**Low mobile robot base for machine builders**

**Who needs it**
- Machine builders who put their own conveyor, lift or arm on a self-driving base and sell the whole as their machine. They want a finished, safe vehicle.
- Volume: 200 a year.

**Load and driving**
- Payload 400 kg. Its centre lies on the middle line, anywhere between the front and rear mounting points, up to 250 mm above them.
- 1.5 m/s; 5% ramps fully laden; 5 mm floor steps and 30 mm gaps.
- Laden emergency stop within 1.0 m on a dry, level floor.
- 8 hours on one charge at a mean draw of 140 W, 48 V system.
- Charges itself at a station, arriving up to 8 mm off sideways. A hand charger must also work.

**Size and mass**
- At most 650 mm wide; turns on the spot within 1,150 mm.
- Mounting face at most 210 mm above the floor, nothing above 250 mm.
- At most 100 kg with battery.

**Top modules (existing interface)**
- Four locating spigots, 20 mm (-0.01/-0.03), each with an M8 thread, on 416 x 300 mm.

**Safety**
- Detects people all round; emergency stop within reach from every side.
- ISO 3691-4, safety functions to PL d.

**Use and service**
- Indoors, on dirty and sometimes damp floors.
- People will step on it: 80 kg.
- Shipped with its battery fitted: knocks of 3 g.
- Controller status readable from above without tools.
- A failed drive is exchanged on site within an hour.

**Cost**
- Build cost at most EUR 11,000.
- Tooling for the whole product at most EUR 30,000.

---

**What 400 kg on small wheels asks**

The base comes to about 109 kg, so 509 kg move.

- Ramp: 509 x 9.81 x (0.05 + 0.02 rolling) x 0.075 m / 2 = 13 N m at each of two 150 mm drive wheels.
- Stop: 800 N of braking gives 1.57 m/s². At a friction of 0.6 the drive wheels must carry 800 / 0.6 = 1,330 N.

The second figure shapes the running gear.

**Keeping the drive wheels pressed down**

1. *Two drive wheels on the middle axle, four swivel casters.* The base turns about its own centre, which keeps the turning circle small.

2. *A linkage loads the drive wheels.* Two simpler layouts lose:
   - Springs pressing 1,330 N onto the drives would do so empty too. The empty base weighs only 1,070 N and would lift off its casters.
   - A rocker joining only drive and front caster leaves the drives roughly half of the 1,330 N when the load sits at the rear. They would skid.

   So a rocker on each side joins drive wheel and front caster, a lever carries the rear caster, and a 60 mm shackle at 22 degrees makes the lever bear on the rocker. Driving forwards, the drives get 0.41 of the front casters' load plus 0.42 of the rear casters', plus some own weight: about 1,570 N, or 31%, wherever the load lies. In reverse the casters swing round, and with the load at the rear the share falls to about 28%. A forward stop costs as much, as the brakes pull on the rockers: some 1,400 N stay against the 1,330 needed.

3. *Travel of 2.25 degrees each way.* That is 232 x sin 2.25° = 9.1 mm at the wheel. Polyurethane buffers end it.

4. *Pivots just outside the load.* They stand at 232 mm from the axle, the mounting points at 208. The weight of a centred load bends each side of the frame by only 981 N x 24 mm = 24 N m; the shackle's push comes on top.

5. *Casters of 65 mm, rated 250 kg.* The worst stop puts an estimated 1,760 N, or 179 kg, on one.

**A drive that comes out in one piece**

6. *Geared motor on the wheel axis.* A gearless hub motor would have to hold 13 N m continuously, with a 30 N m brake inside the wheel. A 1.25 N m motor through 15:1 at 91% gives 17 N m rated and 47 peak; 3,000 rpm gives 1.57 m/s. A 2 N m brake on the motor shaft holds 30 N m at the wheel: 2 x 30 / 0.075 = 800 N.

7. *One cartridge.* Motor, brake, encoder, reducer and axle form one unit. Everything inboard of its flange passes the rocker's 84 mm bore, the motor being 82. Six M6 screws hold it, and its two plugs are pulled first.

8. *Two taper roller bearings, 32005.* Their middles lie 31 mm apart and the tread's middle 54.5 mm from the inner one. At 1,000 N the outer bearing carries 1,000 x 54.5 / 31 = 1.8 kN, small beside its dynamic rating of about 27 kN.

**Room under a 182 mm deck**

9. *A flat welded frame.* An 8 mm floor plate and two folded channels, which arch over the drives, carry everything. Tabs in slots locate most of the plates, so the welding fixture stays simple. A casting would need patterns, which eat into the tooling limit.

10. *Hard spigots on posts.* Each spigot is a 42CrMo4 boss screwed into a post with 60 N m. That is about 25 kN on a 9.5 mm neck, 353 MPa before twisting, hence quenched and tempered steel.

11. *Two 275-degree scanners in diagonal corners.* Together they see all round. They look out above the deck, because wheels and frame would block them lower down. The price is that top modules must stay clear of their view.

12. *One shell, used twice.* Scanners and side stop buttons stand diagonally, so the rear is the front turned half round. One vacuum-forming tool serves 400 shells a year; injection tools this large would not fit the tooling limit.

13. *A window over the controller.* Its lamps are read through 8 mm polycarbonate. The plugs end 4 mm below.

**Power, safety and leads**

- A 48 V, 23 Ah pack lies low behind the axle. Two contactors in series feed the drives; two more keep the charging contacts dead until a charger is present.
- Two safety processors watch both encoders and select scanner fields. Scanners and contact bumpers call a motor ramp, 1.2 m/s² as drawn. Four stop buttons remove torque and close the brakes at once.
- The dock funnel narrows by 10 mm on each side at 45 degrees.
- Motor cables have slack bows for the rocker's travel. The rear loom runs outside the left channel, away from the battery.

**How each family is made**

- *Frame, rocker and lever plates:* laser-cut steel, some folded. Bores that must line up are finished after welding.
- *Posts, battery guides, stop blocks:* sawn bar.
- *Pins, axles, housings, hubs:* turned, with mating seats cut in one holding where they must run true.
- *Deck and mounting plates:* laser-cut aluminium; the mounting plates also spread the electronics' heat.
- *Shells:* vacuum-formed ABS, with 1 degree of draft and rounded creases.
- *End inserts, light guides, stop cups:* sintered PA12; lenses in clear resin. None needs a tool.
- *Bought:* motors, reducers, brakes, encoders, bearings, casters, battery, servo drives, scanners, cameras, contactors, buttons and connectors.

**Building it up and getting at it again**

1. Weld the frame; ream pivots and boss seats; coat; fit the bosses.
2. Shackle rocker and lever together, lower them in, push the pins in from outside.
3. Screw the casters on from below.
4. Slide in the drives, plug them in, fit the wheels.
5. Fit electronics, battery, controller, scanners, end inserts and bumpers.
6. Lower on the shells, then deck and window.

For a drive exchange, the top module and the deck come off to reach the plugs, then the wheel.

**Against the brief**

- Payload 400 kg: met for the casters, 179 of 250 kg. For posts, arms, pins and the welded frame the stresses are to be worked out, and the frame is to be tested. With its centre 300 mm up, at least an estimated 30 N stays on the lightest pair of casters in a stop; to be tested. A load centred over a single boss, off the middle line, would overload the caster there in a stop.
- 1.5 m/s: met, 1.57.
- 5% ramp: met, 13 of 17 N m.
- 5 mm step: missed from standstill. With the load at the front, the front casters carry 1,800 + 3,924 x 208 / 696 = 2,970 N and need 2,970 x 0.63 = 1,870 N; the tyres grip 940. So the control backs the base off and takes the step at a roll: 509 kg at 0.5 m/s carry 64 J, and the climb takes 2,970 x 0.005 = 15 J. To be tested.
- 30 mm gap: missed from standstill, 2,970 x 0.52 = 1,540 N against 940. At a roll, the climb of 3.7 mm takes 11 of the 64 J; to be tested. The control plans no stop in a gap; a base that a safety stop catches there needs a tow. That stays open: it takes larger casters or the buyer's consent, which isn't in.
- Stop within 1.0 m: 1.57² / (2 x 1.57) = 0.79 m plus brake delay; to be tested. Empty, the wheels skid. The gentler ramp that the scanners call misses: at 1.2 m/s² it takes 1.03 m. It must be set to 1.5 m/s²: 1.57² / (2 x 1.5) = 0.82 m plus delay.
- 8 hours: missed. 48 x 23 x 0.95 / 140 = 7.5 h, with 5% kept for brake release. The pack must grow to 28 Ah: 48 x 28 x 0.95 / 140 = 9.1 h, which leaves a tenth for ageing. Its bay is full, so whether 28 Ah can be had in the same case is to be checked.
- Docking 8 mm off: the funnel is laid out for 10; to be tested with the station. Hand charger: met, own socket.
- Width: met, about 595 mm over the side stop buttons. Turning circle: met, about 1,005 mm.
- Mounting face: met, 189 mm. Height: met, 226 mm.
- Mass: missed, an estimated 109 kg. With an estimated 3 kg more for the larger pack, 12 kg must come off, plus whatever the hand release adds, first from the 8 mm floor plate; its strength, and the load left on the lightest casters in a stop, are then to be worked out again.
- Module interface: met, four 20 mm spigots (-0.01/-0.03) with M8 on 416 x 300 mm.
- A stop button on every side: drawn, but only 86 to 92 mm up. For a standing person's reach the top module must carry higher ones in the same loop, for which the base still needs a socket. All-round detection: to be tested with the top module in place. The scanners look out 185 to 213 mm up, so their plane must be shown to meet a lying body 200 mm thick. ISO 3691-4 and PL d: to be worked out and tested.
- Damp floors: partitions keep caster spray out of the end bays; to be tested.
- 80 kg on top: to be tested. The window should sag about 3.1 of its 4 mm; its ledge's sag comes on top and is to be worked out.
- 3 g knocks: to be tested; the pack may shift 3 mm.
- Status from above: met only where the top module leaves the window free, and once the front camera's lead, which crosses two of the eight lamps, is moved. Elsewhere the module needs a display of its own; the buyer is still to be asked.
- Drive exchange in an hour: to be tested.
- Cost: not costed. The EUR 11,000 a base and the EUR 30,000 of tooling, tyre mould included, are to be worked out before release. The single shell tool, laser-cut frame and printed small parts serve it.

One hazard is still open: there is no mechanical brake release. A base with a dead pack needs the hand charger before it can be pushed. Nobody pinned by it can wait for that, so the need for a safe vehicle is missed: both brakes need a hand release that works from outside without current. Its room in the drive has to be worked out.

The model below doesn't have the larger pack, the lighter frame, the hand release, the 1.5 m/s² ramp, the moved camera lead or the socket for the module's stop buttons yet. I won't release it before all six are in and the 30 mm gap is settled.

design.py (build123d, millimetres) builds the pieces and their assembly, and ends with product, the parts list, where each made piece names the folder of its shop programs. Its other words: bodies: what moves as one, the first standing still; joins: how the copies of a body hold; joints: a tree, each at 0 in the pose drawn; stops: copies that meet at the end of a range; loops: pins that close a linkage; couples: gears, screws, belts and cables; rolls: how it runs on the floor; springs: their two ends; cables: drawn only; order: each copy with the way it comes from, and how far; show: about six seconds of the product at work; along: threaded on before the wire is fixed; carries: the load of its use; yearly: how many are made in a year; spec: the ratings, loads, sizes and flows of such a product; drives: what moves each axis; tools: tool points with their payload; unit: two parts of one bought reducer or screw. Part 1 of 4:

FILE: design.py
"""Low safety mobile base for 400 kg: two drive wheels that share the load with all four casters, two laser scanners.

x runs across to the robot's left, y along it with the charging end at -y, z up from the floor.
"""
import functools
import math

from build123d import *


# ---------------------------------------------------------------- body
LENGTH, WIDTH, DECK_Z, CLEARANCE = 958.2, 588, 182, 20
END = 473  # end wall at the skirt
FACET_X, FACET_ANGLE = 146, 20  # the end wall turns here into its first facet
CORNER = 663.5  # x + y on the 45 degree facet
BLENDS = (60, 60, 50)  # radii between end wall, facets and side
SHOULDER_Z, TOP_R, WALL, SEAM = 150, 6, 3, 0.5
DRAFT, CREASE_R = 1, 4.5  # lean of the formed walls and radius on the shoulder's creases
ARCH_R, ARCH_FOOT_R, ARCH_EDGE_R = 76, 10, 2
HEM_Z, NOTCH_Z, NOTCH_Y = 39, 41.5, (256, 288)  # the skirt clears the bumper and its end block
SCREWS_A = [(-94, 141.5), (-90, 29.5), (-190, 29.5)]  # on the flank with the stop button
SCREWS_B = [(94, 141.5), (94, 41.5), (232, 41.5)]  # on the other flank
SCREWS_END = [(-116.5, 52), (116.5, 52)]
SIDE_STOP, SIDE_STOP_HOLE, STOP_DEPTH = (-251, 92), 41, 15
CUP_WALL, CUP_FLANGE = 2, (53, 2)  # the side stop button's cup
BAY_W, BAY_TOP, BAY_R = 220, 112, 8  # opening for an end insert
EYE_W, EYE_H, EYE_Z = 88, 23, 135.5  # camera window
LIGHT_DEPTH, LIGHT_GAP = 14, 0.4  # the gap is filled with the lens's adhesive
LIGHT = [(410, 120), (343, 120, 3), (343, 149), (326, 166.5), (273, 166.5, 8), (273, 195), (410, 195)]
LIGHT_GUIDE = [(410, 121), (346, 121, 2), (346, 150), (327.5, 169), (291, 169, 4), (291, 195), (410, 195)]  # what glows behind the clear lens
LINER_DEPTH, LINER_T = 11.5, 1  # thin enough to pass the light
LAMP_APEX, LAMP_BEND, LAMP_SEAT = (332, 170), 53, 16  # one leg of the lamp board lies level, the other falls by this angle
LAMP_LEG, LAMP_W, LAMP_BOSS, BOARD_T = 46, 12, 34, 1.6
BUMPER_Z, BUMPER_H, BUMPER_T, BUMPER_END, BUMPER_CAP = 30, 16, 15, 262, 10
CUT_R = 3  # inside corners that the router leaves
EDGE_BREAK = 0.3  # chamfer on the cut edges of deck, floor plate and rocker arms

# ---------------------------------------------------------------- deck
DECK_T, DECK_GAP = 4, 0.5
DECK_CORNERS = [(139, 416, 20), (198, 396, 20), (272.5, 322, 4)]
DECK_SCREWS = [(x, y) for x in (145, -145) for y in (-270, -88, 256)]
BOSS_X, BOSS_Y, BOSS_D, BOSS_TOP = 150, 208, 19.98, 189
BOSSES = [(x, y) for x in (BOSS_X, -BOSS_X) for y in (-BOSS_Y, BOSS_Y)]
WINDOW, WINDOW_Y, WINDOW_R = (238, 230), -114, 12
WINDOW_T, WINDOW_RIM, WINDOW_PLAY = 8, 2, 0.5  # its rim lies flush in a rebate of the deck, which carries it
WINDOW_SCREWS = [(x, y) for x in (112, -112) for y in (-177, -54)]
LEDGE_T, LEDGE_OUT, LEDGE_IN = 3, (254, 250), (212, 214)  # between the channels' flanges; it backs the rebate and takes the window's screws
SCANNER_AT, SCANNER_Z, SCANNER_TOP = (199, -367.125), 146, 226.17
SCANNER_W, SCANNER_BASE, SCANNER_CASE, SCANNER_PLUG = 101, 9, 39, (78, 17)
SCANNER_LUGS, LUG_W, LUG_PITCH = 107, 14, 68  # over the mounting lugs on its sides
POCKET_GAP, POCKET_TURN = 1.5, 45  # from here the pocket's outer wall runs parallel to the flank
SCANNER_FEET = [(x, y) for x in (35, -35) for y in (35, -35)]

# ---------------------------------------------------------------- welded frame
FLOOR_T = 8
FLOOR_Z = CLEARANCE + FLOOR_T
FRAME_TOP = DECK_Z - DECK_T
WEB_X, WEB_T, FLANGE_X, TUB_Y = 168, 5, 129, 280  # inner face of a channel's web, edge of its flange
WEB_ARCH, LOOM_Z, BOSS_HOLE = (96, 130), 150, 34  # the hole passes the socket that tightens a boss
WEB_GROMMET, LOOM_GROMMET = (-245, LOOM_Z), (-60, 142)  # the rear loom runs outside the left web; its grommet passes a moulded M12 plug
TAB, TAB_DEPTH, TAB_PLAY = 24, 7, 0.1  # each tab lies against one side of its slot, and is plug welded from below
CHANNEL_TABS, BULKHEAD_TAB, PARTITION_TABS = (-245, -120, 120, 245), 90, (300, 402)
CLIPS_Y = (40, 160, 265)
BULKHEAD_T, MIDDLE_Y = 5, 54
WAY_W, WAY_Z = 104, 155  # cable way in the top of each bulkhead
CRESTS = [(WAY_W / 2, 63), (97, 127)]  # where a bulkhead's top carries the deck, beside the battery straps
PARTITION_X, PARTITION_T, COLUMN = 130, 4, (394, 416)  # it shields the end bay from a caster, and its column carries the deck's end
LANES = [(104, 70), (-104, 70)]  # grommets for the signal and the power harness
BIG_GROMMET, SMALL_GROMMET = 40, 20
POST, BOSS_Z, BOSS_SEAT = (35, 25), 167, (16, 6)  # a post stands through a slot in the floor; its top carries the boss
THICK, THIN = 8, 3  # stock for cheeks and pads; for keepers and rails
SIDE_T, WASHER_T = 4, 1
SIDE_PLATE_A, SIDE_PLATE_B, SIDE_FLANGE_X = (-222, -82), (82, 245), 258
SIDE_WINDOW, SIDE_WINDOW_AT = (78, 102, 12), (145, 97)
SIDE_NOTCH, SIDE_NOTCH_Z = (60, 56, 6), 77  # drill, reamer, pin and keeper reach the pivot through it
SHELF = (284, 44, 4)  # across the rear partitions, under the junction box
RAIL_H, RAIL_HOLE_D = 10, 4
BRACKET_T, BRACKET_R, BRACKET_X, BRACKET_LOW, BRACKET_GAP = 5, 7, (70, 165), 97, 1
BRACKET_SCREWS, JACK_ARM = [(80, 114), (155, 114)], 10  # a jack screw above and below each levels the scan plane and bites into the bulkhead
JACK_SCREWS = [(x, z + arm) for x, z in BRACKET_SCREWS for arm in (JACK_ARM, -JACK_ARM)]

# ---------------------------------------------------------------- running gear
WHEEL_D, WHEEL_W, TRACK = 150, 45, 524
AXLE_Z = WHEEL_D / 2
CASTER_X, CASTER_Y, CASTER_D, CASTER_W, TRAIL = 200, 348, 65, 56, 20
CASTER_TOP, CASTER_PLATE, CASTER_PLATE_T, CASTER_WELL = 88, (100, 85), 4, 128
CASTER_HOLES = [(x, y) for x in (40, -40) for y in (30, -30)]  # EN 12532 plate, screwed from below through the well
# On each side a rocker joins front caster and drive, and a shackle makes the rear caster's lever bear on it too. The drives so keep 31 percent
# of the weight (28 in a stop) wherever the load lies between the rows of bosses, and with its centre up to 300 above them no caster lifts when the brakes close.
PIVOT_Y, PIVOT_Z, SWING = -232, 62, 2.25  # the rocker's pivot and its travel each way; the lever's pivot lies opposite
SHACKLE_AT, SHACKLE_L, SHACKLE_ANGLE = (66, 104), 60, 22  # its pin in the rocker; the angle makes the drives' share the same for every place of the load
SHACKLE_W, SHACKLE_T, SHACKLE_PLAY, SHACKLE_PIN = 24, 4, 0.7, 12  # the play on each side leaves room for plate as rolled
EYE_BUSH, EYE_LEAD = (14, 7, 20, 1), 0.4  # outside, length, flange and its thickness
SHACKLE_PIN_L, PIN_HEAD, E_CLIP = 30, (16, 2), (9, 18.5, 1.1)  # DIN 6799: groove, outside, thickness
NECK, ARM_HOLE = (270, 132), 36  # the arms are deepest between pivot and caster, and are lightened elsewhere
PIN_D, PIN_L, TUBE_D, ARM_T = 20, 78, 40, 15
CLEVIS = 2 * (CASTER_X - WEB_X - WEB_T)
BUSH_OD, BUSH_L, BUSH_FLANGE, BUSH_WALL, END_PLAY = 23, 16.5, 30, 1.5, 0.3
SHIM_D, SHIM_T = 28, 1  # DIN 988; chosen from 0.3 to 2 to suit the welded fork
TUBE_L = CLEVIS - 2 * (BUSH_WALL + SHIM_T + END_PLAY)
KEEPER, KEEPER_BITE, PIN_OUT = (50, 22), 4, 9  # axle holder after DIN 15058; the pin's length outside the cheek
KEEPER_SCREWS = [(y, PIN_D / 2 - KEEPER_BITE + KEEPER[1] / 2 + 2) for y in (-16, 16)]
BUFFER_Y, BUFFER_D, BUFFER_H = 82, 25, 15  # on the floor, under the rocker's tail
STOP_BLOCK, STOP_BLOCK_AT, STOP_BLOCK_PITCH, STOP_BLOCK_THREAD = (40, 40, 20), (-120, 120), 20, 13  # it holds the other buffer over the rocker's back

# ---------------------------------------------------------------- drive: stations along the wheel axis from the robot's middle
WHEEL_IN, WHEEL_OUT = TRACK / 2 - WHEEL_W / 2, TRACK / 2 + WHEEL_W / 2
ARM_IN, ARM_OUT = CASTER_X - ARM_T / 2, CASTER_X + ARM_T / 2
RING_D, RIM_D, FLANK, TYRE_R = 120, 136, 4, 5
DISC_D, DISC_T, DISC_PCD = 89, 3, 70
HUB_FACE, HUB_WEB, HUB_PILOT, WHEEL_PCD = 266, 275, 30, 46
AXLE_FLANGE, SEAL_AT, NOSE_END = 256, 248, 255
TIGHT, GLUE = 0.011, 0.03  # interference at a bearing's seat; play at a bonded one
TAPER = (25, 47, 15, 11.5)  # 32005: bore, outside, width, cup width
SEAL = (35, 52, 7)
OUTER_CUP, INNER_CUP = 231, 215
NUT_AT, NUT_H = INNER_CUP - TAPER[2], 7
PILOT_D, FLANGE_D, FLANGE_OUT, FLANGE_PCD = 84, 110, 217.5, 97
GEAR_OUT, GEAR_IN, GEAR_D, GEAR_PCD, RATIO = 186, 134, 80, 70, 15
OUT_SPIGOT, IN_SPIGOT, AXLE_END, STUB_D, STUB_END = 50, 60, 164, 22, 192
MOTOR_D, MOTOR_WALL, MOTOR_END, MOTOR_PCD, COVER_PCD = 82, 122, 74, 42, 76
STATOR_D, STATOR_BORE, STACK, STACK_AT, END_TURNS, AIR_GAP, ROTOR_BORE = 70, 51, 18, 111, 5, 0.6, 40
BALL = (15, 32, 9)  # 6002
SHIELD_FACE, SHIELD_SPIGOT, SHAFT_TIP, SHAFT_TAIL, INPUT_D = 66, 79, 155, 28.5, 11
BRAKE_D, BRAKE_BACK, BRAKE_PCD, BRAKE_BORE = 56, 40, 48, 10
BRAKE_HUB, BRAKE_DISC = (14, 14), (40, 4)  # the hub's square and length; the disc slides on it
BRAKE_PLATE, BRAKE_PILOT = 2, (26, 1.5)  # the brake's own hardened plate, centred in the shield's bore
ENCODER_D, ENCODER_BACK, ENCODER_PCD, ENCODER_BORE = 36, 27, 44, 8
ENCODER_RING, TAIL_THREAD, TAIL_FLAT = (28, 39), 9, 3.5  # a screw clamps the ring against a shoulder, and a flat drives it
COUPLING_T, COUPLING_STEP, ENCODER_THREAD = 0.3, 2, 8  # the case rides on its own bearings; a spring plate only keeps it from turning
COVER_END, COVER_FLOOR, COVER_D, COVER_FLANGE, COVER_FACE, COVER_PILOT, COVER_CORD = 19, 5, 70, 61, 68, 69, 1.5
WIRE_WAY, WIRE_PITCH, WIRE_HOLE_D, WIRE_SLOT, WIRE_SLOT_AT = 30.5, 11, 3.5, (26, 7), 24  # four holes in the shield, so many degrees apart; a slot in the cover
OUTLET, OUTLET_AT, OUTLET_GRIP, OUTLET_SCREWS = (30, 40, 16), 15, 12, [(6, 15), (6, -15)]  # within the pilot, so the drive pulls out whole
MOTOR_PLUGS = {"power": (6, (14, 10), 22), "feedback": (-9, (10, 8), 18)}  # place across the socket, keyed nose, length of the body
MOTOR_NOSE, MOTOR_PLUG_T = 12, 14
AXLE_KEY, INPUT_KEY, BRAKE_KEY = (6, 25, 3.5, 178.5), (4, 14, 2.5, 146), (3, 10, 1.8, 58)  # DIN 6885 A: width, length, seat depth, station
KEY_GRIP = 0.02  # a key in its P9 seat

# ---------------------------------------------------------------- end inserts: across, height and depth on the end wall
INSERT_WALL, FOOT_T, INSERT_FOOT = 3, 8, [(102, -435), (-102, -435)]
SILL_Z, CELL_Z, CELL_H, CELL_DEPTH, CELL_X, CELL_W = 60, 86, 46, 17, 83, 48
FUNNEL_MOUTH, FUNNEL_KNEE, FUNNEL_THROAT = (108, 46), (68, 38), (48, 24)  # from the knee on it leads the plug in at 45 degrees, from 10 aside
FUNNEL_DEPTH, DOCK_SEAT = (2, 9, 19), 28
DOCK_BODY, DOCK_POLES, DOCK_SCREWS = (38, 17), 22, 54
SOCKET_Z, SOCKET_HOLE, STOP_HOLE, BUTTON_HOLE = 82, 20.2, 16.2, 19.2
BUTTONS_X, SPEAKER_X, SPEAKER_W, SPEAKER_PITCH, SPEAKER_BOSS = (-36, -4), 62, 40, 32, 7  # rear panel
CAMERA, CAMERA_DEPTH, CAMERA_PITCH = (90, 25, 25), 7, 45
ANTENNA_AT = (-95, 132)

# ---------------------------------------------------------------- controller, about its own middle
CONTROL_AT = (0, -127, 99)  # its base clears the motors' plugs and leads with the rockers hard up
CONTROL, CONTROL_CLIP = (218, 140), 26
CONTROL_BASE, CONTROL_LOW, CONTROL_HIGH, CONTROL_WALL, CONTROL_BEVEL = 4, 36, 46, 4, 3
CONTROL_STEP = [(0, -80), (0, -34, 9), (22, -16, 9), (22, 16, 9), (0, 34, 9), (0, 80)]
CONTROL_EARS = [(x, y) for x in (101, -101) for y in (62, -62)]
CONTROL_SCREWS = [(x, y) for x in (91, -91) for y in (52, -52)]
NETWORK = [(-69, 46, 90), (-82, 20, 180), (-52, 20, 90), (-82, -10, 180), (-52, -10, 270)]  # M12 sockets and the way each plug's cable leaves
BUS_SOCKET = (78, 0, 0)
AERIAL_PITCH = 13  # room for an 8 mm socket beside the next hexagon
AERIALS = [(AERIAL_PITCH * k - 50, 46) for k in range(4)]
LAMPS = [(-84 + 10 * i + 5 * j, -34 - 9 * j) for i in range(4) for j in range(2)]
HEADERS, HEADER, HEADER_CUT, HEADER_R, HEADER_PITCH = [(52, 43), (52, -43)], (58, 22), (50, 15), 3.5, 66
CONTROL_BOARD, BOARD_POST = [(68, 60, 3), (100, 28, 3)], 6
CONTROL_POSTS = [(94, 0), (26, 54), (26, -54), (-58, 54), (-58, -54), (-7, 2)]
COMPUTER, COMPUTER_AT, COMPUTER_FOOT = (85, 56, 14), (-57, 2), 4  # on the base, in a notch of the board
COMPUTER_FEET = [(x, y) for x in (38.5, -38.5) for y in (24, -24)]
# Side-entry plugs on the board, with the way that each one's mouth looks
CONTROL_PLUGS = {"distribution": (52, 52, 270), "outside": (52, -52, 90), "drives": (80, -24, 90), "battery": (-74, 40, 0),
                 "rear scanner": (-7, 15, 0), "rear camera": (-7, 27, 0), "front scanner": (-7, -11, 0), "front camera": (-7, -23, 0), "encoders": (45, 0, 180)}
PLUG_MOUTH, COMPUTER_LINK = 8, (-28, -34)

# ---------------------------------------------------------------- supply
BATTERY, BATTERY_Y, MAT_T, MAT_R = (250, 210, 138), 167, 3, 5
STRAP_X, STRAP_W, STRAP_T, STRAP_SCREW_Z = 80, 30, 2, 160
STRAP_PLAY = 0.3  # at each leg, so that it slips over the coated bulkheads; its screws draw the legs in
PAD, PAD_PITCH = (28, 40, 8), 160  # foam under the straps, squeezed to 6
GUIDE, GUIDE_PITCH, GUIDE_GAP, GUIDE_LEAD = (6, 40, 24), 156, 2, 45  # four flat bars beside the pack, with a mitred lead-in
PLATE_T, UNIT_FOOT = 6, 5
PLUG_GRIP = 0.04  # a plug is so much wider than its socket
PLATE_Z = FLOOR_Z + PLATE_T
DRIVE_PLATE, DRIVE_PLATE_Y = (230, 218), -161
DRIVE_PLATE_SCREWS = [(x, y) for x in (104, -104) for y in (-258, -120)]
SERVO, SERVO_AT = (74, 110, 36), [(47, -200), (-47, -200)]
SERVO_FEET = [(x, y) for x in (26, -26) for y in (61, -61)]
CHOPPER, CHOPPER_AT, CHOPPER_PITCH = (100, 50, 20), (0, -98), 110
POWER_PLATE, POWER_PLATE_Y = (250, 136), -354
POWER_PLATE_SCREWS = [(116, -415), (-116, -415), (116, -295), (-54, -295)]
CONTACTORS_AT, CONTACTOR_PITCH = [(x, -320) for x in (-36, 6, 48, 90)], 48  # two in series for the drives, one for the dock, one for the hand charger
FUSE_AT, FUSE_BLOCK, FUSE_PITCH = (-92, -321), (64, 48, 18), 58
RESISTOR_AT, RESISTOR, RESISTOR_FEET = (27, -360), (28, 14, 14), [(9, 10), (-9, -10)]  # precharge
DIODES_AT, DIODES, DIODES_PITCH, DIODES_TERMINAL = (91, -362.5), (38, 20, 14), 46, 7  # pack, dock and hand socket each feed the converter
CONVERTER_AT, CONVERTER, CONVERTER_PITCH = (-62, -386), (80, 56, 24), 90
POWER_BOARD_AT, POWER_BOARD = (55, -398), (110, 46)
POWER_POSTS = [(x, y) for x in (50, -50) for y in (18, -18)]
POWER_PLUGS = {"supply": (-48, 0), "harness": (39, 0), **{f"coil {n}": (16 * n - 51, 17) for n in (1, 2, 3, 4)},
               "stop": (-34, -17), "dock pilot": (-18, -17), "socket pilot": (16, -17)}
JUNCTION, JUNCTION_PITCH = (110, 30, 20), 122

# ---------------------------------------------------------------- wave washer: 3 high when free, it presses both motor bearings with 50 N
WAVE_WASHER_OD = 31.6  # outer diameter
WAVE_WASHER_ID = 26.4  # inner diameter
WAVE_WASHER_T = 0.4  # sheet thickness
WAVE_WASHER_HIGH = 1.6  # working height, as drawn

# ---------------------------------------------------------------- P-clip for the rear loom
P_CLIP_D = 12  # diameter of the cable, pipe or hose that it holds
P_CLIP_W = 12  # width of the steel band
P_CLIP_T = 0.8  # thickness of the band
P_CLIP_LINER = 1.5  # thickness of the rubber under the band
P_CLIP_BEND = 1.5  # inner radius of the upper leg's bend
P_CLIP_HOLE = 5.3  # screw hole
P_CLIP_HX = 13.5  # from the bundle's axis to the screw
P_CLIP_END = 19.5  # from the bundle's axis to the legs' end
P_CLIP_RUN = 5.93  # straight rubber on the lower leg
P_CLIP_ARC = 289  # how far the rubber goes round the loop
P_CLIP_WIDE = 14.4  # width over the rubber
CLIP_SCREWS = [(y, LOOM_Z - P_CLIP_HX) for y in CLIPS_Y]
CLIP_AXIS, CLIP_LEGS = P_CLIP_D / 2 + P_CLIP_LINER + P_CLIP_T, 2 * P_CLIP_T + 0.2

CLEAR = {3: 3.4, 4: 4.5, 5: 5.5, 6: 6.6, 8: 9}
PITCH = {3: 0.5, 4: 0.7, 5: 0.8, 6: 1, 8: 1.25, 12: 1.75}
SINK = 2.24  # ISO 10642 head, in diameters

# The outer faces of the front shell, each with x along it, y up and z outward.
LEAN = math.tan(math.radians(DRAFT))
SIDE = Plane((WIDTH / 2 + CLEARANCE * LEAN, 0, 0), x_dir=(0, 1, 0), z_dir=(1, 0, LEAN))
OTHER_SIDE = Plane((-WIDTH / 2 - CLEARANCE * LEAN, 0, 0), x_dir=(0, -1, 0), z_dir=(-1, 0, LEAN))
FRONT = Plane((0, -END - CLEARANCE * LEAN, 0), x_dir=(1, 0, 0), z_dir=(0, -1, LEAN))
SCANNER = Location((*SCANNER_AT, SCANNER_Z), (0, 0, 45))
LAMP = SIDE.location * Location((-LAMP_APEX[0], LAMP_APEX[1], -LAMP_SEAT), (0, 0, LAMP_BEND / 2))
OTHER_LAMP = OTHER_SIDE.location * Location((*LAMP_APEX, -LAMP_SEAT), (0, 0, -LAMP_BEND / 2))
ON, UNDER = (Align.CENTER, Align.CENTER, Align.MIN), (Align.CENTER, Align.CENTER, Align.MAX)


# ================================================================ sketches and features that many pieces share
def outline(corners):
    """A polygon; a third number rounds that corner."""
    if sum(a[0] * b[1] - b[0] * a[1] for a, b in zip(corners, corners[1:] + corners[:1])) < 0:
        corners = corners[::-1]
    points, edges, ends = [Vector(*c[:2]) for c in corners], [], []
    for before, here, after, corner in zip(points[-1:] + points[:-1], points, points[1:] + points[:1], corners):
        u, v, radius = (before - here).normalized(), (after - here).normalized(), sum(corner[2:])
        leg = radius / math.tan(math.radians(u.get_angle(v) / 2))
        ends.append((here + u * leg, here + v * leg))
        if radius:
            edges.append(Edge.make_tangent_arc(ends[-1][0], -u, ends[-1][1]))
    edges += [Edge.make_line(a[1], b[0]) for a, b in zip(ends, ends[1:] + ends[:1])]
    face = Face(Wire.combine(edges)[0])
    return Sketch([face if face.normal_at().Z > 0 else -face])


def flipped(corners):
    return [(-c[0], *c[1:]) for c in reversed(corners)]


def both_sides(half):
    return half + flipped(half)


def all_round(quarter):
    """The whole outline from the quarter that runs from the y axis to the x axis."""
    return both_sides(quarter + [(c[0], -c[1], *c[2:]) for c in reversed(quarter)])


def shifted(points, by):
    return [(x + by[0], y + by[1]) for x, y in points]


def circle_of(pcd, count, start=0):
    return [(pcd / 2 * math.cos(a), pcd / 2 * math.sin(a)) for a in (math.radians(start + 360 * k / count) for k in range(count))]


def pair(pitch):
    return [(pitch / 2, 0), (-pitch / 2, 0)]


def bent(corners, thickness, inside=None):
    """The section of a bent strip from the corners of its middle line; the inside radius is one thickness unless it is given."""
    with BuildSketch() as sketch:
        with BuildLine():
            FilletPolyline(*corners, radius=(inside or thickness) + thickness / 2)
        trace(line_width=thickness)
    return sketch.sketch


def chamfered(profile):
    """(diameter, station) along a turned profile; a third number chamfers that corner."""
    points = []
    for before, (d, z, *size), after in zip(profile[-1:] + profile[:-1], profile, profile[1:] + profile[:1]):
        for other in (before, after) if size else ():
            way = Vector((other[0] - d) / 2, other[1] - z).normalized() * size[0]
            points.append((d + 2 * way.X, z + way.Y))
        if not size:
            points.append((d, z))
    return points


def section_of(profile):
    return outline([(d / 2, z) for d, z in chamfered(profile)])


def turned(profile):
    with BuildPart() as body:
        with BuildSketch(Plane.XZ):
            add(section_of(profile))
        revolve(axis=Axis.Z)
    return body.part


def tube(bore, outside, low, high, edge=0):
    rim = (edge,) if edge else ()
    return turned([(bore, low), (outside, low, *rim), (outside, high, *rim), (bore, high)])


def drilled(plane, points, d, depth):
    """Flat-ended holes that go in from a plane, against its normal."""
    with BuildPart() as holes:
        with BuildSketch(plane):
            with Locations(*points):
                Circle(d / 2)
        extrude(amount=-depth)
    return holes.part


def sunk(plane, points, m, depth):
    """Clearance holes with the countersink of an ISO 10642 head."""
    hole = turned([(0, 0), (SINK * m, 0), (CLEAR[m], (CLEAR[m] - SINK * m) / 2), (CLEAR[m], -depth), (0, -depth)])
    return Compound([hole.moved(plane.location * Pos(*p)) for p in points])


def tap_drill_depth(m, depth):
    return depth + 3 * PITCH[m]


def tapped(plane, points, m, depth):
    """Blind threads with the tap drill's run-out and point."""
    core, deep = m - PITCH[m], tap_drill_depth(m, depth)
    hole = turned([(0, 0), (m, 0), (m, -depth), (core, -depth), (core, -deep), (0, -deep - 0.3 * core)])
    return Compound([hole.moved(plane.location * Pos(*p)) for p in points])


def level(z, up=1):
    return Plane((0, 0, z), x_dir=(1, 0, 0), z_dir=(0, 0, up))


def key_seat(key, shaft_d, grip=0):
    width, length, depth, station = key
    with BuildPart() as seat:
        with BuildSketch(Plane.YZ.offset(shaft_d / 2 - depth)):
            with Locations((0, station)):
                SlotOverall(length, width + grip, rotation=90)
        extrude(amount=width)
    return seat.part


def keyed_bore(key, shaft_d, low, high, keys=1):
    """A hub's bore with its DIN 6885 keyways."""
    width, _, depth, _ = key
    with BuildPart() as bore:
        with BuildSketch(level(low)):
            Circle(shaft_d / 2)
            with PolarLocations(0, keys):
                Rectangle(shaft_d / 2 - depth + width + 0.2, width + KEY_GRIP, align=(Align.MIN, Align.CENTER))
        extrude(amount=high - low)
    return bore.part


# ================================================================ skin
def plan_corners(inset, side):
    """The front left corners of the body's plan, so far inside the skirt, for a side wall at that x."""
    end, diagonal = END - inset, CORNER - inset * math.sqrt(2)
    first = FACET_X - inset * math.tan(math.radians(FACET_ANGLE / 2))
    second = first + (diagonal - first - end) / (1 - math.tan(math.radians(FACET_ANGLE)))
    return [(first, -end, BLENDS[0] - inset), (second, second - diagonal, BLENDS[1] - inset), (side, side - diagonal, BLENDS[2] - inset)]


def plan(inset, side, back):
    return outline(both_sides(plan_corners(inset, side) + [(side, back)]))


@functools.cache
def skin(inset=0, low=CLEARANCE, back=30):
    """The front half of the body as one solid, so far under its outer face."""
    spread = inset - (CLEARANCE - low) * LEAN
    below = SHOULDER_Z - 10
    with BuildPart() as shoulder:
        start = plan(inset * math.sqrt(2) + (SHOULDER_Z - CLEARANCE) * LEAN - 10, WIDTH / 2 + 90, back + 70).moved(Pos(0, 0, below))
        extrude(start, 48, taper=45)
        extrude(start, -below)
    with BuildPart() as body:
        extrude(plan(spread, WIDTH / 2 - spread, back).moved(Pos(0, 0, low)), DECK_Z - inset - low, taper=DRAFT)
        fillet(body.edges().group_by(Axis.Z)[-1].sort_by(Axis.Y)[:-1], TOP_R - inset)
        add(shoulder.part, mode=Mode.INTERSECT)
        slope = [face for face in body.faces() if 0.6 < face.normal_at().Z < 0.8 and face.center().Y < -END / 2]
        if inset < CREASE_R:
            fillet([edge for edge in body.edges() if sum(edge in face.edges() for face in slope) == 1], CREASE_R - inset)
    return body.part


@functools.cache
def formed():
    with BuildPart() as shell:
        add(skin())
        add(skin(WALL, CLEARANCE - 5, 40), mode=Mode.SUBTRACT)
        split(bisect_by=Plane.XZ.offset(SEAM), keep=Keep.TOP)
    return shell.part


def deck_outline(grow=0):
    with BuildSketch() as sketch:
        add(outline(all_round(DECK_CORNERS)))
        if grow:
            offset(amount=grow)
    return sketch.sketch


def scanner_pocket():
    side, back, plug = SCANNER_LUGS / 2 + POCKET_GAP, SCANNER_W / 2 + 2, SCANNER_PLUG[0] / 2 + 2
    with BuildSketch() as sketch:
        with Locations(Location(SCANNER_AT, 45)):
            add(outline([(0, -POCKET_TURN - side), (side, -POCKET_TURN, CUT_R),
                         *both_sides([(side, back, CUT_R), (plug, back, 1), (plug, back + SCANNER_PLUG[1], 2)]), (-side, -POCKET_TURN - side)]))
    return sketch.sketch


def light_outline(hand, shrink=0):
    with BuildSketch() as sketch:
        add(outline(LIGHT if hand > 0 else flipped(LIGHT)))
        if shrink:
            offset(amount=-shrink)
    return sketch.sketch


def arch_outline():
    with BuildSketch() as sketch:
        with Locations((0, AXLE_Z)):
            Circle(ARCH_R)
        with Locations((0, CLEARANCE)):
            Rectangle(2 * ARCH_R + 20, 10, align=(Align.CENTER, Align.MAX))
        fillet(sketch.vertices().filter_by(lambda v: abs(v.Y - CLEARANCE) < 0.01 and abs(v.X) < ARCH_R), ARCH_FOOT_R)
    return sketch.sketch


def bay_outline(grow=0, low=CLEARANCE):
    return outline(both_sides([(BAY_W / 2 + grow, low), (BAY_W / 2 + grow, BAY_TOP + grow, BAY_R + grow)]))


def make_shell():
    with BuildPart() as shell:
        add(formed())
        with BuildSketch(level(DECK_Z + 1)):
            add(deck_outline(DECK_GAP))
        extrude(amount=-WALL - 2, mode=Mode.SUBTRACT)
        with BuildSketch(level(SHOULDER_Z - 1)):
            add(scanner_pocket())
        extrude(amount=DECK_Z, mode=Mode.SUBTRACT)
        for top, start, stop in ((HEM_Z, NOTCH_Y[0], LENGTH), (NOTCH_Z, *NOTCH_Y)):
            with Locations((0, -start, top)):
                Box(2 * WIDTH, stop - start, top, align=(Align.CENTER, Align.MAX, Align.MAX), mode=Mode.SUBTRACT)
        for flank, hand, screws in ((SIDE, -1, SCREWS_A), (OTHER_SIDE, 1, SCREWS_B)):
            with BuildSketch(flank.offset(-LIGHT_DEPTH)):
                add(light_outline(hand))
            extrude(amount=2 * LIGHT_DEPTH, mode=Mode.SUBTRACT)
            with BuildSketch(flank):
                add(arch_outline())
            extrude(amount=2 * WALL, both=True, mode=Mode.SUBTRACT)
            fillet([edge for edge in shell.edges().filter_by(GeomType.CIRCLE)
                    if abs(flank.to_local_coords(edge @ 0.5).Z) < 0.01 and round(edge.radius, 2) in (ARCH_R, ARCH_FOOT_R)], ARCH_EDGE_R)
            add(sunk(flank, screws, 4, 2 * WALL), mode=Mode.SUBTRACT)
        add(drilled(SIDE.offset(1), [SIDE_STOP], SIDE_STOP_HOLE, 2 * WALL), mode=Mode.SUBTRACT)
        with BuildSketch(FRONT):
            add(bay_outline(SEAM))
            with Locations((0, EYE_Z)):
                SlotOverall(EYE_W, EYE_H)
        extrude(amount=WALL + 0.5, both=True, mode=Mode.SUBTRACT)
        add(sunk(FRONT, SCREWS_END, 4, 2 * WALL), mode=Mode.SUBTRACT)
    return shell.part


def make_left_lens():
    """The clear corner of the shell."""
    with BuildPart() as room:
        with BuildSketch(SIDE.offset(-LIGHT_DEPTH)):
            add(light_outline(-1, LIGHT_GAP))
        extrude(amount=2 * LIGHT_DEPTH)
    with BuildPart() as lens:
        add(formed())
        add(room.part, mode=Mode.INTERSECT)
    return lens.part


def make_right_lens():
    with BuildPart() as lens:
        add(make_left_lens())
        mirror(about=Plane.YZ, mode=Mode.REPLACE)
    return lens.part


def on_lamp_leg(along, across=0):
    """A point on the right leg of the lamp board."""
    return tuple(Vector(along, across).rotate(Axis.Z, -LAMP_BEND / 2))[:2]


LAMP_SCREWS = both_sides([on_lamp_leg(LAMP_BOSS)])


@functools.cache
def make_left_light_guide():
    """It lines the lens and spreads the light, and has two bosses for the lamp board."""
    with BuildPart() as room:
        with BuildSketch(SIDE.offset(-LINER_DEPTH)):
            add(outline(flipped(LIGHT_GUIDE)))
        extrude(amount=2 * LINER_DEPTH)
    with BuildPart() as bosses:
        add(drilled(Plane(LAMP).offset(LAMP_SEAT), LAMP_SCREWS, 5.5, LAMP_SEAT))
        add(skin(WALL + LINER_T / 2), mode=Mode.INTERSECT)
    with BuildPart() as guide:
        add(skin(WALL, CLEARANCE - 5, 40))
        add(room.part, mode=Mode.INTERSECT)
        add(skin(WALL + LINER_T), mode=Mode.SUBTRACT)
        add(bosses.part)
        add(drilled(Plane(LAMP).offset(6.5), LAMP_SCREWS, 1.8, 7), mode=Mode.SUBTRACT)
    return guide.part


def make_right_light_guide():
    with BuildPart() as guide:
        add(make_left_light_guide())
        mirror(about=Plane.YZ, mode=Mode.REPLACE)
    return guide.part


def make_stop_cup():
    """Bonded inside the flank, so that the side stop button comes off with the shell; the flank's outer face is z = 0."""
    outside, floor, flange = SIDE_STOP_HOLE + 2 * CUP_WALL, -STOP_DEPTH - INSERT_WALL, -WALL - CUP_FLANGE[1]
    with BuildPart() as cup:
        add(turned([(STOP_HOLE, floor), (outside, floor, 1), (outside, flange), (CUP_FLANGE[0], flange), (CUP_FLANGE[0], -WALL),
                    (SIDE_STOP_HOLE, -WALL), (SIDE_STOP_HOLE, -STOP_DEPTH), (STOP_HOLE, -STOP_DEPTH, 0.4)]))
    return cup.part


def make_camera_window():
    with BuildPart() as pane:
        with BuildSketch():
            with Locations((0, -2)):
                RectangleRounded(EYE_W + 14, EYE_H + 6, 3)
        extrude(amount=2)
    return pane.part


def window_seat():
    with BuildSketch() as seat:
        with Locations((0, WINDOW_Y)):
            RectangleRounded(WINDOW[0] + 2 * WINDOW_PLAY, WINDOW[1] + 2 * WINDOW_PLAY, WINDOW_R + WINDOW_PLAY)
    return seat.sketch


def make_deck_blank():
    with BuildPart() as deck:
        with BuildSketch(level(FRAME_TOP)):
            add(deck_outline())
            for turn in (0, 180):
                add(scanner_pocket(), rotation=turn, mode=Mode.SUBTRACT)
            with Locations((0, WINDOW_Y)):
                RectangleRounded(*LEDGE_IN, WINDOW_R / 2, mode=Mode.SUBTRACT)
            with Locations(*BOSSES):
                Circle(10.5, mode=Mode.SUBTRACT)
        extrude(amount=DECK_T)
    return deck.part


def make_deck():
    with BuildPart() as deck:
        add(make_deck_blank())
        with BuildSketch(level(DECK_Z)):
            add(window_seat())
        extrude(amount=-WINDOW_RIM, mode=Mode.SUBTRACT)
        add(drilled(level(DECK_Z), WINDOW_SCREWS, CLEAR[3], DECK_T), mode=Mode.SUBTRACT)
        add(sunk(level(DECK_Z), DECK_SCREWS, 3, DECK_T), mode=Mode.SUBTRACT)
    return deck.part


def make_deck_window():
    with BuildPart() as window:
        with BuildSketch(level(DECK_Z)):
            with Locations((0, WINDOW_Y)):
                RectangleRounded(*WINDOW, WINDOW_R)
            with Locations(*WINDOW_SCREWS):
                Circle(2, mode=Mode.SUBTRACT)
        extrude(amount=-WINDOW_RIM)
        with BuildSketch(level(DECK_Z)):
            with Locations((0, WINDOW_Y)):
                RectangleRounded(LEDGE_IN[0] - 2 * WINDOW_PLAY, LEDGE_IN[1] - 2 * WINDOW_PLAY, WINDOW_R / 2)
        extrude(amount=-WINDOW_T)
    return window.part


def make_window_ledge():
    with BuildPart() as ledge:
        with BuildSketch(level(FRAME_TOP)):
            with Locations((0, WINDOW_Y)):
                RectangleRounded(*LEDGE_OUT, WINDOW_R)
                RectangleRounded(*LEDGE_IN, WINDOW_R / 2, mode=Mode.SUBTRACT)
            with Locations(*WINDOW_SCREWS):
                Circle(1.5, mode=Mode.SUBTRACT)
        extrude(amount=-LEDGE_T)
    return ledge.part


def insert_frame():
    """What both end inserts share: face, sill, ears for the shell, camera mast and feet; the face lies on z = 0."""
    back = CELL_DEPTH + INSERT_WALL
    mast = CAMERA_DEPTH + CAMERA[2]
    floor = Plane(FRONT.location.inverse() * level(FLOOR_Z).location)
    with BuildPart() as gusset:
        with BuildSketch(Plane.YZ):
            add(outline([(-18, 1), (12, 1), (12, FOOT_T), (-18, SILL_Z - FLOOR_Z + 1)]))
        extrude(amount=2, both=True)
    with BuildPart() as insert:
        with BuildSketch():
            add(bay_outline(low=HEM_Z + 0.5))
        extrude(amount=-back)
        with Locations((0, SILL_Z / 2, -INSERT_WALL)):
            Box(BAY_W - 16, SILL_Z, back, align=UNDER, mode=Mode.SUBTRACT)
        with Locations(*[(math.copysign(abs(x) - 1.5, x), z, -WALL) for x, z in SCREWS_END]):
            Box(20, 16, 11, align=UNDER)
        add(drilled(level(-WALL), SCREWS_END, 5, 11), mode=Mode.SUBTRACT)
        with BuildSketch(Plane.YZ):
            add(outline([(BAY_TOP - 4, -back + 1), (BAY_TOP, -back + 1), (BAY_TOP, -back + 6), (BAY_TOP + 3, -back + 6), (BAY_TOP + 3, -mast),
                         (EYE_Z + 8, -mast), (EYE_Z + 8, -mast - 4), (BAY_TOP - 4, -mast - 4)]))
        extrude(amount=30, both=True)
        add(drilled(level(-mast), shifted(pair(CAMERA_PITCH), (0, EYE_Z)), CLEAR[3], 4), mode=Mode.SUBTRACT)
        for x, y in INSERT_FOOT:
            with Locations(floor.location * Pos(x, y)):
                with Locations((0, -5.5)):
                    Box(24, 35, FOOT_T, align=ON)
                with Locations((0, -20)):
                    Box(24, 6, SILL_Z - FLOOR_Z + 1, align=ON)
                with Locations(*pair(20)):
                    add(gusset.part)
                Cylinder(CLEAR[6] / 2, FOOT_T, align=ON, mode=Mode.SUBTRACT)  # wide, to line the insert up with the shell
    return insert.part


def make_front_insert():
    """Stop button, the funnel that leads the dock's plug to its connector, and the hand charger's socket."""
    with BuildPart() as funnel:
        for size, depth in zip((FUNNEL_MOUTH, FUNNEL_KNEE, FUNNEL_THROAT), FUNNEL_DEPTH):
            with BuildSketch(level(-depth)):
                with Locations((0, CELL_Z)):
                    RectangleRounded(*size, 2)
        loft(ruled=True)
    with BuildPart() as hollow:
        with Locations((0, CELL_Z, -FUNNEL_DEPTH[0] - INSERT_WALL)):
            Box(FUNNEL_MOUTH[0] - 1, CELL_H - 1, CELL_DEPTH - FUNNEL_DEPTH[0], align=UNDER)
        add(funnel.part.moved(Pos(0, 0, -INSERT_WALL)), mode=Mode.SUBTRACT)
    with BuildPart() as insert:
        add(insert_frame())
        add(hollow.part, mode=Mode.SUBTRACT)
        with Locations((0, CELL_Z, -FUNNEL_DEPTH[0])):
            Box(DOCK_SCREWS + 12, FUNNEL_THROAT[1] + 2 * INSERT_WALL, DOCK_SEAT + INSERT_WALL - FUNNEL_DEPTH[0], align=UNDER)
        with BuildSketch():
            with Locations((0, CELL_Z)):
                RectangleRounded(2 * CELL_X + CELL_W, CELL_H, 5)
        extrude(amount=-FUNNEL_DEPTH[0], mode=Mode.SUBTRACT)
        with BuildSketch():
            with Locations((CELL_X, CELL_Z), (-CELL_X, CELL_Z)):
                RectangleRounded(CELL_W, CELL_H, 5)
        extrude(amount=-CELL_DEPTH, mode=Mode.SUBTRACT)
        add(funnel.part, mode=Mode.SUBTRACT)
        with BuildSketch():
            with Locations((0, CELL_Z)):
                RectangleRounded(*FUNNEL_THROAT, 2)
        extrude(amount=-DOCK_SEAT, mode=Mode.SUBTRACT)
        with BuildSketch():
            with Locations((0, CELL_Z)):
                RectangleRounded(DOCK_BODY[0] + 0.6, DOCK_BODY[1] + 0.6, 4)
            with Locations((-CELL_X, CELL_Z)):
                Circle(STOP_HOLE / 2)
            with Locations((CELL_X, SOCKET_Z)):
                Circle(SOCKET_HOLE / 2)
        extrude(amount=-2 * DOCK_SEAT, mode=Mode.SUBTRACT)
        add(drilled(level(9 - DOCK_SEAT - INSERT_WALL), shifted(pair(DOCK_SCREWS + 2), (0, CELL_Z)), 2.3, 9), mode=Mode.SUBTRACT)
    return insert.part


def speaker_holes():
    return shifted([(x / 2, y / 2) for x in (SPEAKER_PITCH, -SPEAKER_PITCH) for y in (SPEAKER_PITCH, -SPEAKER_PITCH)], (SPEAKER_X, CELL_Z))


def make_rear_insert():
    """Stop button, power button, brake release and speaker grille"""
    back = CELL_DEPTH + INSERT_WALL
    with BuildPart() as insert:
        add(insert_frame())
        with BuildSketch():
            with Locations((0, CELL_Z)):
                RectangleRounded(2 * CELL_X + CELL_W, CELL_H, 5)
        extrude(amount=-CELL_DEPTH, mode=Mode.SUBTRACT)
        add(drilled(level(-back), speaker_holes(), 7, SPEAKER_BOSS))
        with BuildSketch():
            with Locations((-CELL_X, CELL_Z)):
                Circle(STOP_HOLE / 2)
            with Locations(*[(x, CELL_Z) for x in BUTTONS_X]):
                Circle(BUTTON_HOLE / 2)
            with Locations((SPEAKER_X, CELL_Z)):
                with GridLocations(0, 5, 1, 5):
                    SlotOverall(26, 2.5)
        extrude(amount=-back, mode=Mode.SUBTRACT)
        add(drilled(level(2 - back), speaker_holes(), 2.3, SPEAKER_BOSS + 2), mode=Mode.SUBTRACT)
    return insert.part


BUMPER_INSET = END - LENGTH / 2
RAIL_INSET, RAIL_X = BUMPER_INSET + BUMPER_T, WIDTH / 2 - BUMPER_T
RAIL_HOLE = (RAIL_X, -BUMPER_END - BUMPER_CAP / 2, FLOOR_Z + RAIL_H / 2)


def rail_path(inset, side):
    """Middle line of a bumper or its rail, from one flank round the end to the other."""
    with BuildLine() as path:
        add(plan(inset, side, -BUMPER_END).edges().sort_by(Axis.Y)[:-1])
    return Wire(path.edges())

def make_bumper():
    """Rubber safety edge: a hollow D with its contact strips inside and a block on each end."""
    half = BUMPER_H / 2
    start = Plane((RAIL_X, -BUMPER_END, BUMPER_Z), x_dir=(1, 0, 0), z_dir=(0, -1, 0))
    with BuildPart() as bumper:
        with BuildSketch(start):
            add(outline([(0, -half), (BUMPER_T, -half, half - 0.5), (BUMPER_T, half, half - 0.5), (0, half)]))
            with Locations((BUMPER_T - half, 0)):
                Circle(BUMPER_H / 4, mode=Mode.SUBTRACT)
        sweep(path=rail_path(RAIL_INSET, RAIL_X).moved(Pos(0, 0, BUMPER_Z)))
        with Locations(*[(k * (RAIL_X + BUMPER_T / 2 + 0.25), -BUMPER_END - BUMPER_CAP / 2 + 0.5, BUMPER_Z + 0.5) for k in (1, -1)]):
            Box(BUMPER_T + 0.5, BUMPER_CAP + 1, BUMPER_H + 3)
        with Locations(*[(k * (RAIL_X + BUMPER_T), 1 - BUMPER_END, BUMPER_Z + 0.5) for k in (1, -1)]):
            Box(5, 8, BUMPER_H + 3, mode=Mode.SUBTRACT)  # each block steps in toward its end
    return bumper.part


def make_scanner_base():
    """The die-cast base of a safety laser scanner; it looks toward -y."""
    with BuildPart() as base:
        with BuildSketch():
            RectangleRounded(SCANNER_W, SCANNER_W, 6)
        extrude(amount=SCANNER_BASE)
        add(drilled(level(8), SCANNER_FEET, 5, 8), mode=Mode.SUBTRACT)
        with GridLocations(SCANNER_W, SCANNER_W, 2, 2):
            Box(16, 16, SCANNER_BASE / 2, align=ON, mode=Mode.SUBTRACT)  # notched corners
    return base.part


def make_scanner_head():
    top = SCANNER_TOP - SCANNER_Z
    with BuildPart() as head:
        with BuildSketch(level(SCANNER_BASE)):
            RectangleRounded(SCANNER_W, SCANNER_W, 6)
        extrude(amount=SCANNER_CASE - SCANNER_BASE)
        chamfer(head.edges().group_by(Axis.Z)[-1], 1)
        add(turned([(0, SCANNER_CASE), (66, SCANNER_CASE), (74, 48), (80, 58), (82, top - 13), (87, top - 13), (86, top, 1), (0, top)]))
        with Locations((0, 33, SCANNER_CASE)):
            Box(30, 14, top - 13 - SCANNER_CASE, align=ON)  # the post behind the mirror
        with Locations((0, SCANNER_W / 2 + SCANNER_PLUG[1] / 2, SCANNER_BASE)):
            Box(*SCANNER_PLUG, DECK_Z - SCANNER_Z - SCANNER_BASE, align=ON)  # system plug
        with BuildSketch(level(SCANNER_BASE)):
            with GridLocations(0, LUG_PITCH, 1, 2):
                RectangleRounded(SCANNER_LUGS, LUG_W, 2)
        extrude(amount=SCANNER_CASE - SCANNER_BASE - 1)
        with Locations((0, 0, SCANNER_CASE)):
            with GridLocations(SCANNER_W - 12, SCANNER_W - 12, 2, 2):
                Cylinder(3.5, 3, align=UNDER, mode=Mode.SUBTRACT)
                with Locations((0, 0, -3)):
                    Cylinder(2.5, 2, align=ON)  # the lid's screws
            with Locations(*pair(SCANNER_W)):
                Box(8, LUG_PITCH - LUG_W - 4, 1.5, align=UNDER, mode=Mode.SUBTRACT)  # status light on each side
        with BuildSketch(Plane.XZ.offset(SCANNER_W / 2)):
            with Locations((-9, 21)):
                RectangleRounded(56, 19, 1.5)  # display
            with Locations((31, 21)):
                RectangleRounded(19, 19, 1.5)  # service flap
        extrude(amount=-0.8, mode=Mode.SUBTRACT)
    return head.part


def make_stop_button():
    with BuildPart() as head:
        add(tube(0, 29, 5, 20))
        fillet(head.edges().group_by(Axis.Z)[-1], 4)
    return head.part


def make_stop_body():
    """Yellow collar, M16 barrel and two positively opened contacts; the panel's face is z = 0."""
    with BuildPart() as body:
        add(turned([(0, -22), (15, -22), (15, -12), (16, -12), (16, 0), (38, 0), (38, 1.5), (24, 1.5), (24, 5), (0, 5)]))
        with Locations((0, 0, -22)):
            with GridLocations(7, 7, 2, 2):
                Box(2.8, 0.8, 6, align=UNDER)
    return body.part


# ================================================================ welded frame
FLOOR_X = WIDTH / 2 - WALL - SIDE_T - FLOOR_T * LEAN - 0.1
BUFFERS = both_sides([(CASTER_X, BUFFER_Y)])
PIVOT_HOLES, POST_X = both_sides([(PIVOT_Y, PIVOT_Z)]), WEB_X - POST[0] / 2
STOP_BLOCK_SCREWS = shifted(pair(STOP_BLOCK_PITCH), (STOP_BLOCK_AT[0], STOP_BLOCK_AT[1] + STOP_BLOCK[2] / 2))
FOOT_SCREWS = INSERT_FOOT + [(-x, -y) for x, y in INSERT_FOOT]
CHEEK_X = CASTER_X + CLEVIS / 2
SLOT = (THICK + 2 * TAB_PLAY, TAB + 2 * TAB_PLAY)


def tab(middle, z=FLOOR_Z, depth=TAB_DEPTH):
    """The corners of a tab under a plate's edge, with a lead-in."""
    return [(middle - TAB / 2, z), (middle - TAB / 2, z - depth, 1.5), (middle + TAB / 2, z - depth, 1.5), (middle + TAB / 2, z)]


def slots(face, ys):
    """The slots, left and right, for the tabs of plates whose outer face lies at that x."""
    return [(k * (face - THICK / 2), y) for k in (1, -1) for y in ys]


def make_floor_plate():
    ends = [(x, -y, r) for x, y, r in plan_corners(RAIL_INSET, RAIL_X)]
    flank = [(RAIL_X, NOTCH_Y[0] - 3, 2), (FLOOR_X, NOTCH_Y[0] - 3, 2), (FLOOR_X, ARCH_R + 6, 2), (WHEEL_IN - 4, ARCH_R + 6, 5),
             (WHEEL_IN - 4, 66, 3), (ARM_IN - 6, 66, 10), (ARM_IN - 6, 22, 10), (COVER_FLANGE - 6, 22, 10)]  # the motor dips into this slot
    with BuildPart() as floor:
        with BuildSketch(level(CLEARANCE)):
            add(outline(all_round(ends + flank)))
            with GridLocations(2 * CASTER_X, 2 * CASTER_Y, 2, 2):
                Circle(CASTER_WELL / 2, mode=Mode.SUBTRACT)
            with Locations(*DRIVE_PLATE_SCREWS, *POWER_PLATE_SCREWS, *FOOT_SCREWS):
                Circle(2.5, mode=Mode.SUBTRACT)
            with Locations(*BUFFERS):
                Circle(3, mode=Mode.SUBTRACT)
            with Locations(*slots(WEB_X + WEB_T, CHANNEL_TABS), *slots(CHEEK_X + THICK, [PIVOT_Y, -PIVOT_Y]),
                           *slots(PARTITION_X + PARTITION_T, [k * y for k in (1, -1) for y in PARTITION_TABS])):
                Rectangle(*SLOT, mode=Mode.SUBTRACT)
            with Locations(*[(x, y) for x, _ in pair(2 * BULKHEAD_TAB) for y in (THICK / 2 - TUB_Y, MIDDLE_Y + THICK / 2, TUB_Y - THICK / 2)]):
                Rectangle(*SLOT, rotation=90, mode=Mode.SUBTRACT)
            with GridLocations(2 * POST_X, 2 * BOSS_Y, 2, 2):
                Rectangle(POST[0] + 2 * TAB_PLAY, POST[1] + 2 * TAB_PLAY, mode=Mode.SUBTRACT)
            with Locations(*[(k * FLOOR_X, k * y) for y, z in SCREWS_A if z < FLOOR_Z + 4 for k in (1, -1)]):
                Circle(4.5, mode=Mode.SUBTRACT)  # room behind the lowest shell screws
        extrude(amount=FLOOR_T)
    return floor.part


CHANNEL = [(WEB_X + WEB_T / 2, FLOOR_Z), (WEB_X + WEB_T / 2, FRAME_TOP - WEB_T / 2), (FLANGE_X, FRAME_TOP - WEB_T / 2)]
PAD_FACE = CASTER_TOP + THICK


def channel_body():
    """Web with a top flange; it arches over the drive, and carries one end of both pivots."""
    web = Plane.YZ.offset(WEB_X + WEB_T)
    with BuildPart() as channel:
        with BuildSketch(Plane.XZ):
            add(bent(CHANNEL, WEB_T))
        extrude(amount=TUB_Y, both=True)
        with BuildSketch(web):
            for y in CHANNEL_TABS:
                add(outline(tab(y)))
        extrude(amount=-WEB_T)
        with BuildSketch(web):
            add(outline(both_sides([(WEB_ARCH[0] / 2, 0), (WEB_ARCH[0] / 2, WEB_ARCH[1], 40)])))
            with Locations(*PIVOT_HOLES):
                Circle(PIN_D / 2)
            with Locations(*STOP_BLOCK_SCREWS):
                Circle(CLEAR[6] / 2)
            with Locations(WEB_GROMMET):
                Circle(SMALL_GROMMET / 2)
        extrude(amount=-WEB_T, mode=Mode.SUBTRACT)
        add(drilled(level(FRAME_TOP), BOSSES[:2], BOSS_HOLE, 2 * WEB_T), mode=Mode.SUBTRACT)
        add(drilled(level(FRAME_TOP), DECK_SCREWS[:3], 3, WEB_T), mode=Mode.SUBTRACT)
    return channel.part


def make_left_channel():
    with BuildPart() as channel:
        add(channel_body())
        for holes, d in (([LOOM_GROMMET], BIG_GROMMET), (CLIP_SCREWS, 5)):
            add(drilled(Plane.YZ.offset(WEB_X + WEB_T), holes, d, WEB_T), mode=Mode.SUBTRACT)
    return channel.part


def make_right_channel():
    with BuildPart() as channel:
        add(channel_body())
        mirror(about=Plane.YZ, mode=Mode.REPLACE)
    return channel.part


BULKHEAD_TOP = FRAME_TOP - WEB_T
STRAP_SCREWS = both_sides([(STRAP_X, STRAP_SCREW_Z)])


def make_bulkhead():
    crests = [corner for inner, outer in reversed(CRESTS) for corner in ((outer, BULKHEAD_TOP), (outer, FRAME_TOP, 2), (inner, FRAME_TOP, 2), (inner, BULKHEAD_TOP))]
    with BuildPart() as bulkhead:
        with BuildSketch():
            add(outline(both_sides([*tab(BULKHEAD_TAB), (WEB_X, FLOOR_Z), (WEB_X, BULKHEAD_TOP - 8), (WEB_X - 8, BULKHEAD_TOP), *crests[:-1], (WAY_W / 2, WAY_Z, 3)])))
            with Locations(*LANES):
                Circle(BIG_GROMMET / 2, mode=Mode.SUBTRACT)
            with Locations((0, 90)):
                RectangleRounded(130, 70, 15, mode=Mode.SUBTRACT)
            with Locations(*STRAP_SCREWS, *BRACKET_SCREWS):
                Circle(2.5, mode=Mode.SUBTRACT)
        extrude(amount=BULKHEAD_T)
    return bulkhead.part


def make_partition():
    """Drawn as seen from the side; at the rear its upper tab places the junction shelf."""
    near, far = COLUMN
    with BuildPart() as partition:
        with BuildSketch():
            add(outline([(TUB_Y, FLOOR_Z), *[corner for y in PARTITION_TABS for corner in tab(y)], (far + 6, FLOOR_Z), (far + 6, CASTER_TOP), (far, FRAME_TOP, 2),
                         (near, FRAME_TOP, 2), (near, CASTER_TOP, 2), *reversed(tab(CASTER_Y, CASTER_TOP, -SHELF[2])), (TUB_Y, CASTER_TOP)]))
        extrude(amount=PARTITION_T)
    return partition.part


STUD, POST_THREAD = 23, 20


def make_load_post():
    """Its milled top lies on z = 0."""
    (seat, deep), drill = BOSS_SEAT, BOSS_SEAT[0] - 0.5
    with BuildPart() as post:
        with Locations((POST_X - BOSS_X, 0)):
            Box(*POST, BOSS_Z - CLEARANCE, align=UNDER)
        add(turned([(0, 0), (seat + 1, 0), (seat, -0.5), (seat, -deep), (drill, -deep), (0, -deep - 0.3 * drill)]), mode=Mode.SUBTRACT)
        add(tapped(level(-deep), [(0, 0)], 12, POST_THREAD), mode=Mode.SUBTRACT)
    return post.part


BOSS_H, BOSS_THREAD, BOSS_PILOT = BOSS_TOP - BOSS_Z, 14, (BOSS_SEAT[0] - 0.02, 5)
BOSS_FLATS, BOSS_CORNERS, BOSS_COLLAR = 24, 27, FRAME_TOP - BOSS_Z - 0.5
BOSS = [(0, -STUD), (12, -STUD, 1.2), (12, -BOSS_PILOT[1] - 3), (9.5, -BOSS_PILOT[1] - 3), (9.5, -BOSS_PILOT[1]), (BOSS_PILOT[0], -BOSS_PILOT[1], 0.5),
        (BOSS_PILOT[0], 0), (BOSS_CORNERS, 0, 0.5), (BOSS_CORNERS, BOSS_COLLAR, 0.5), (BOSS_D, BOSS_COLLAR), (BOSS_D, BOSS_H, 0.5), (0, BOSS_H)]


def make_payload_boss():
    """Payload face: a locating spigot of 20 -0.01 / -0.03 with an M8 thread. A socket from above draws it into its post's H7 seat with 60 N m;
    the hexagon lies under the deck"""
    with BuildPart() as boss:
        add(turned(BOSS))
        add(tapped(level(BOSS_H), [(0, 0)], 8, BOSS_THREAD), mode=Mode.SUBTRACT)
        with PolarLocations(BOSS_FLATS / 2 + 2, 6):
            Box(4, BOSS_D, BOSS_COLLAR, align=ON, mode=Mode.SUBTRACT)
    return boss.part


def make_junction_shelf():
    with BuildPart() as shelf:
        with BuildSketch():
            RectangleRounded(*SHELF[:2], 5)
            with Locations(*pair(JUNCTION_PITCH)):
                Circle(2.5, mode=Mode.SUBTRACT)
            with Locations(*slots(PARTITION_X + PARTITION_T, [0])):
                Rectangle(*SLOT, mode=Mode.SUBTRACT)
        extrude(amount=SHELF[2])
    return shelf.part


BLOCK_FOOT = Plane((0, 0, 0), x_dir=(0, -1, 0), z_dir=(-1, 0, 0))
STOP_BLOCK_HOLES, STOP_BLOCK_STUD = shifted(pair(STOP_BLOCK_PITCH), (0, STOP_BLOCK[2] / 2)), (CASTER_X - WEB_X - WEB_T, 0)


def make_stop_block():
    """Screwed to the web once the rocker is in; x runs out from the web, and the buffer hangs under z = 0."""
    with BuildPart() as block:
        Box(*STOP_BLOCK, align=(Align.MIN, Align.CENTER, Align.MIN))
        add(tapped(BLOCK_FOOT, STOP_BLOCK_HOLES, 6, STOP_BLOCK_THREAD), mode=Mode.SUBTRACT)
        add(drilled(level(STOP_BLOCK[2]), [STOP_BLOCK_STUD], 6, STOP_BLOCK[2]), mode=Mode.SUBTRACT)
    return block.part


PIN_LEAD = 1


def make_pivot_cheek():
    foot, top = FLOOR_Z - PIVOT_Z, KEEPER_SCREWS[0][1] + 12
    with BuildPart() as cheek:
        with BuildSketch():
            add(outline([*tab(0, foot), *both_sides([(32, foot), (26, top, 8)])]))
            Circle(PIN_D / 2, mode=Mode.SUBTRACT)
            with Locations(*KEEPER_SCREWS):
                Circle(2.5, mode=Mode.SUBTRACT)
        extrude(amount=THICK)
        chamfer(cheek.edges().group_by(Axis.Z)[-1].filter_by(GeomType.CIRCLE).filter_by(lambda e: abs(e.radius - PIN_D / 2) < 0.01), PIN_LEAD)
    return cheek.part


SIDE_FOOT_X, SIDE_TOP = WIDTH / 2 - WALL - SIDE_T / 2, FRAME_TOP - SIDE_T / 2
SIDE_SECTION = [(SIDE_FOOT_X, CLEARANCE), (SIDE_FOOT_X - (SIDE_TOP - CLEARANCE) * LEAN, SIDE_TOP), (SIDE_FLANGE_X, SIDE_TOP)]


def side_plate(span, screws):
    """It backs the shell's flank, and its flange carries the deck's edge."""
    with BuildPart() as plate:
        with BuildSketch(Plane.XZ.offset(-span[1])):
            add(bent(SIDE_SECTION, SIDE_T))
        extrude(amount=span[1] - span[0], dir=(0, -1, 0))
        with BuildSketch(SIDE):
            with Locations((math.copysign(SIDE_WINDOW_AT[0], span[0]), SIDE_WINDOW_AT[1])):
                RectangleRounded(*SIDE_WINDOW)
            with Locations((math.copysign(PIVOT_Y, span[0]), SIDE_NOTCH_Z)):
                RectangleRounded(*SIDE_NOTCH)
            with Locations(*screws):
                Circle(2)
        extrude(amount=-WALL - SIDE_T - 1, mode=Mode.SUBTRACT)
    return plate.part
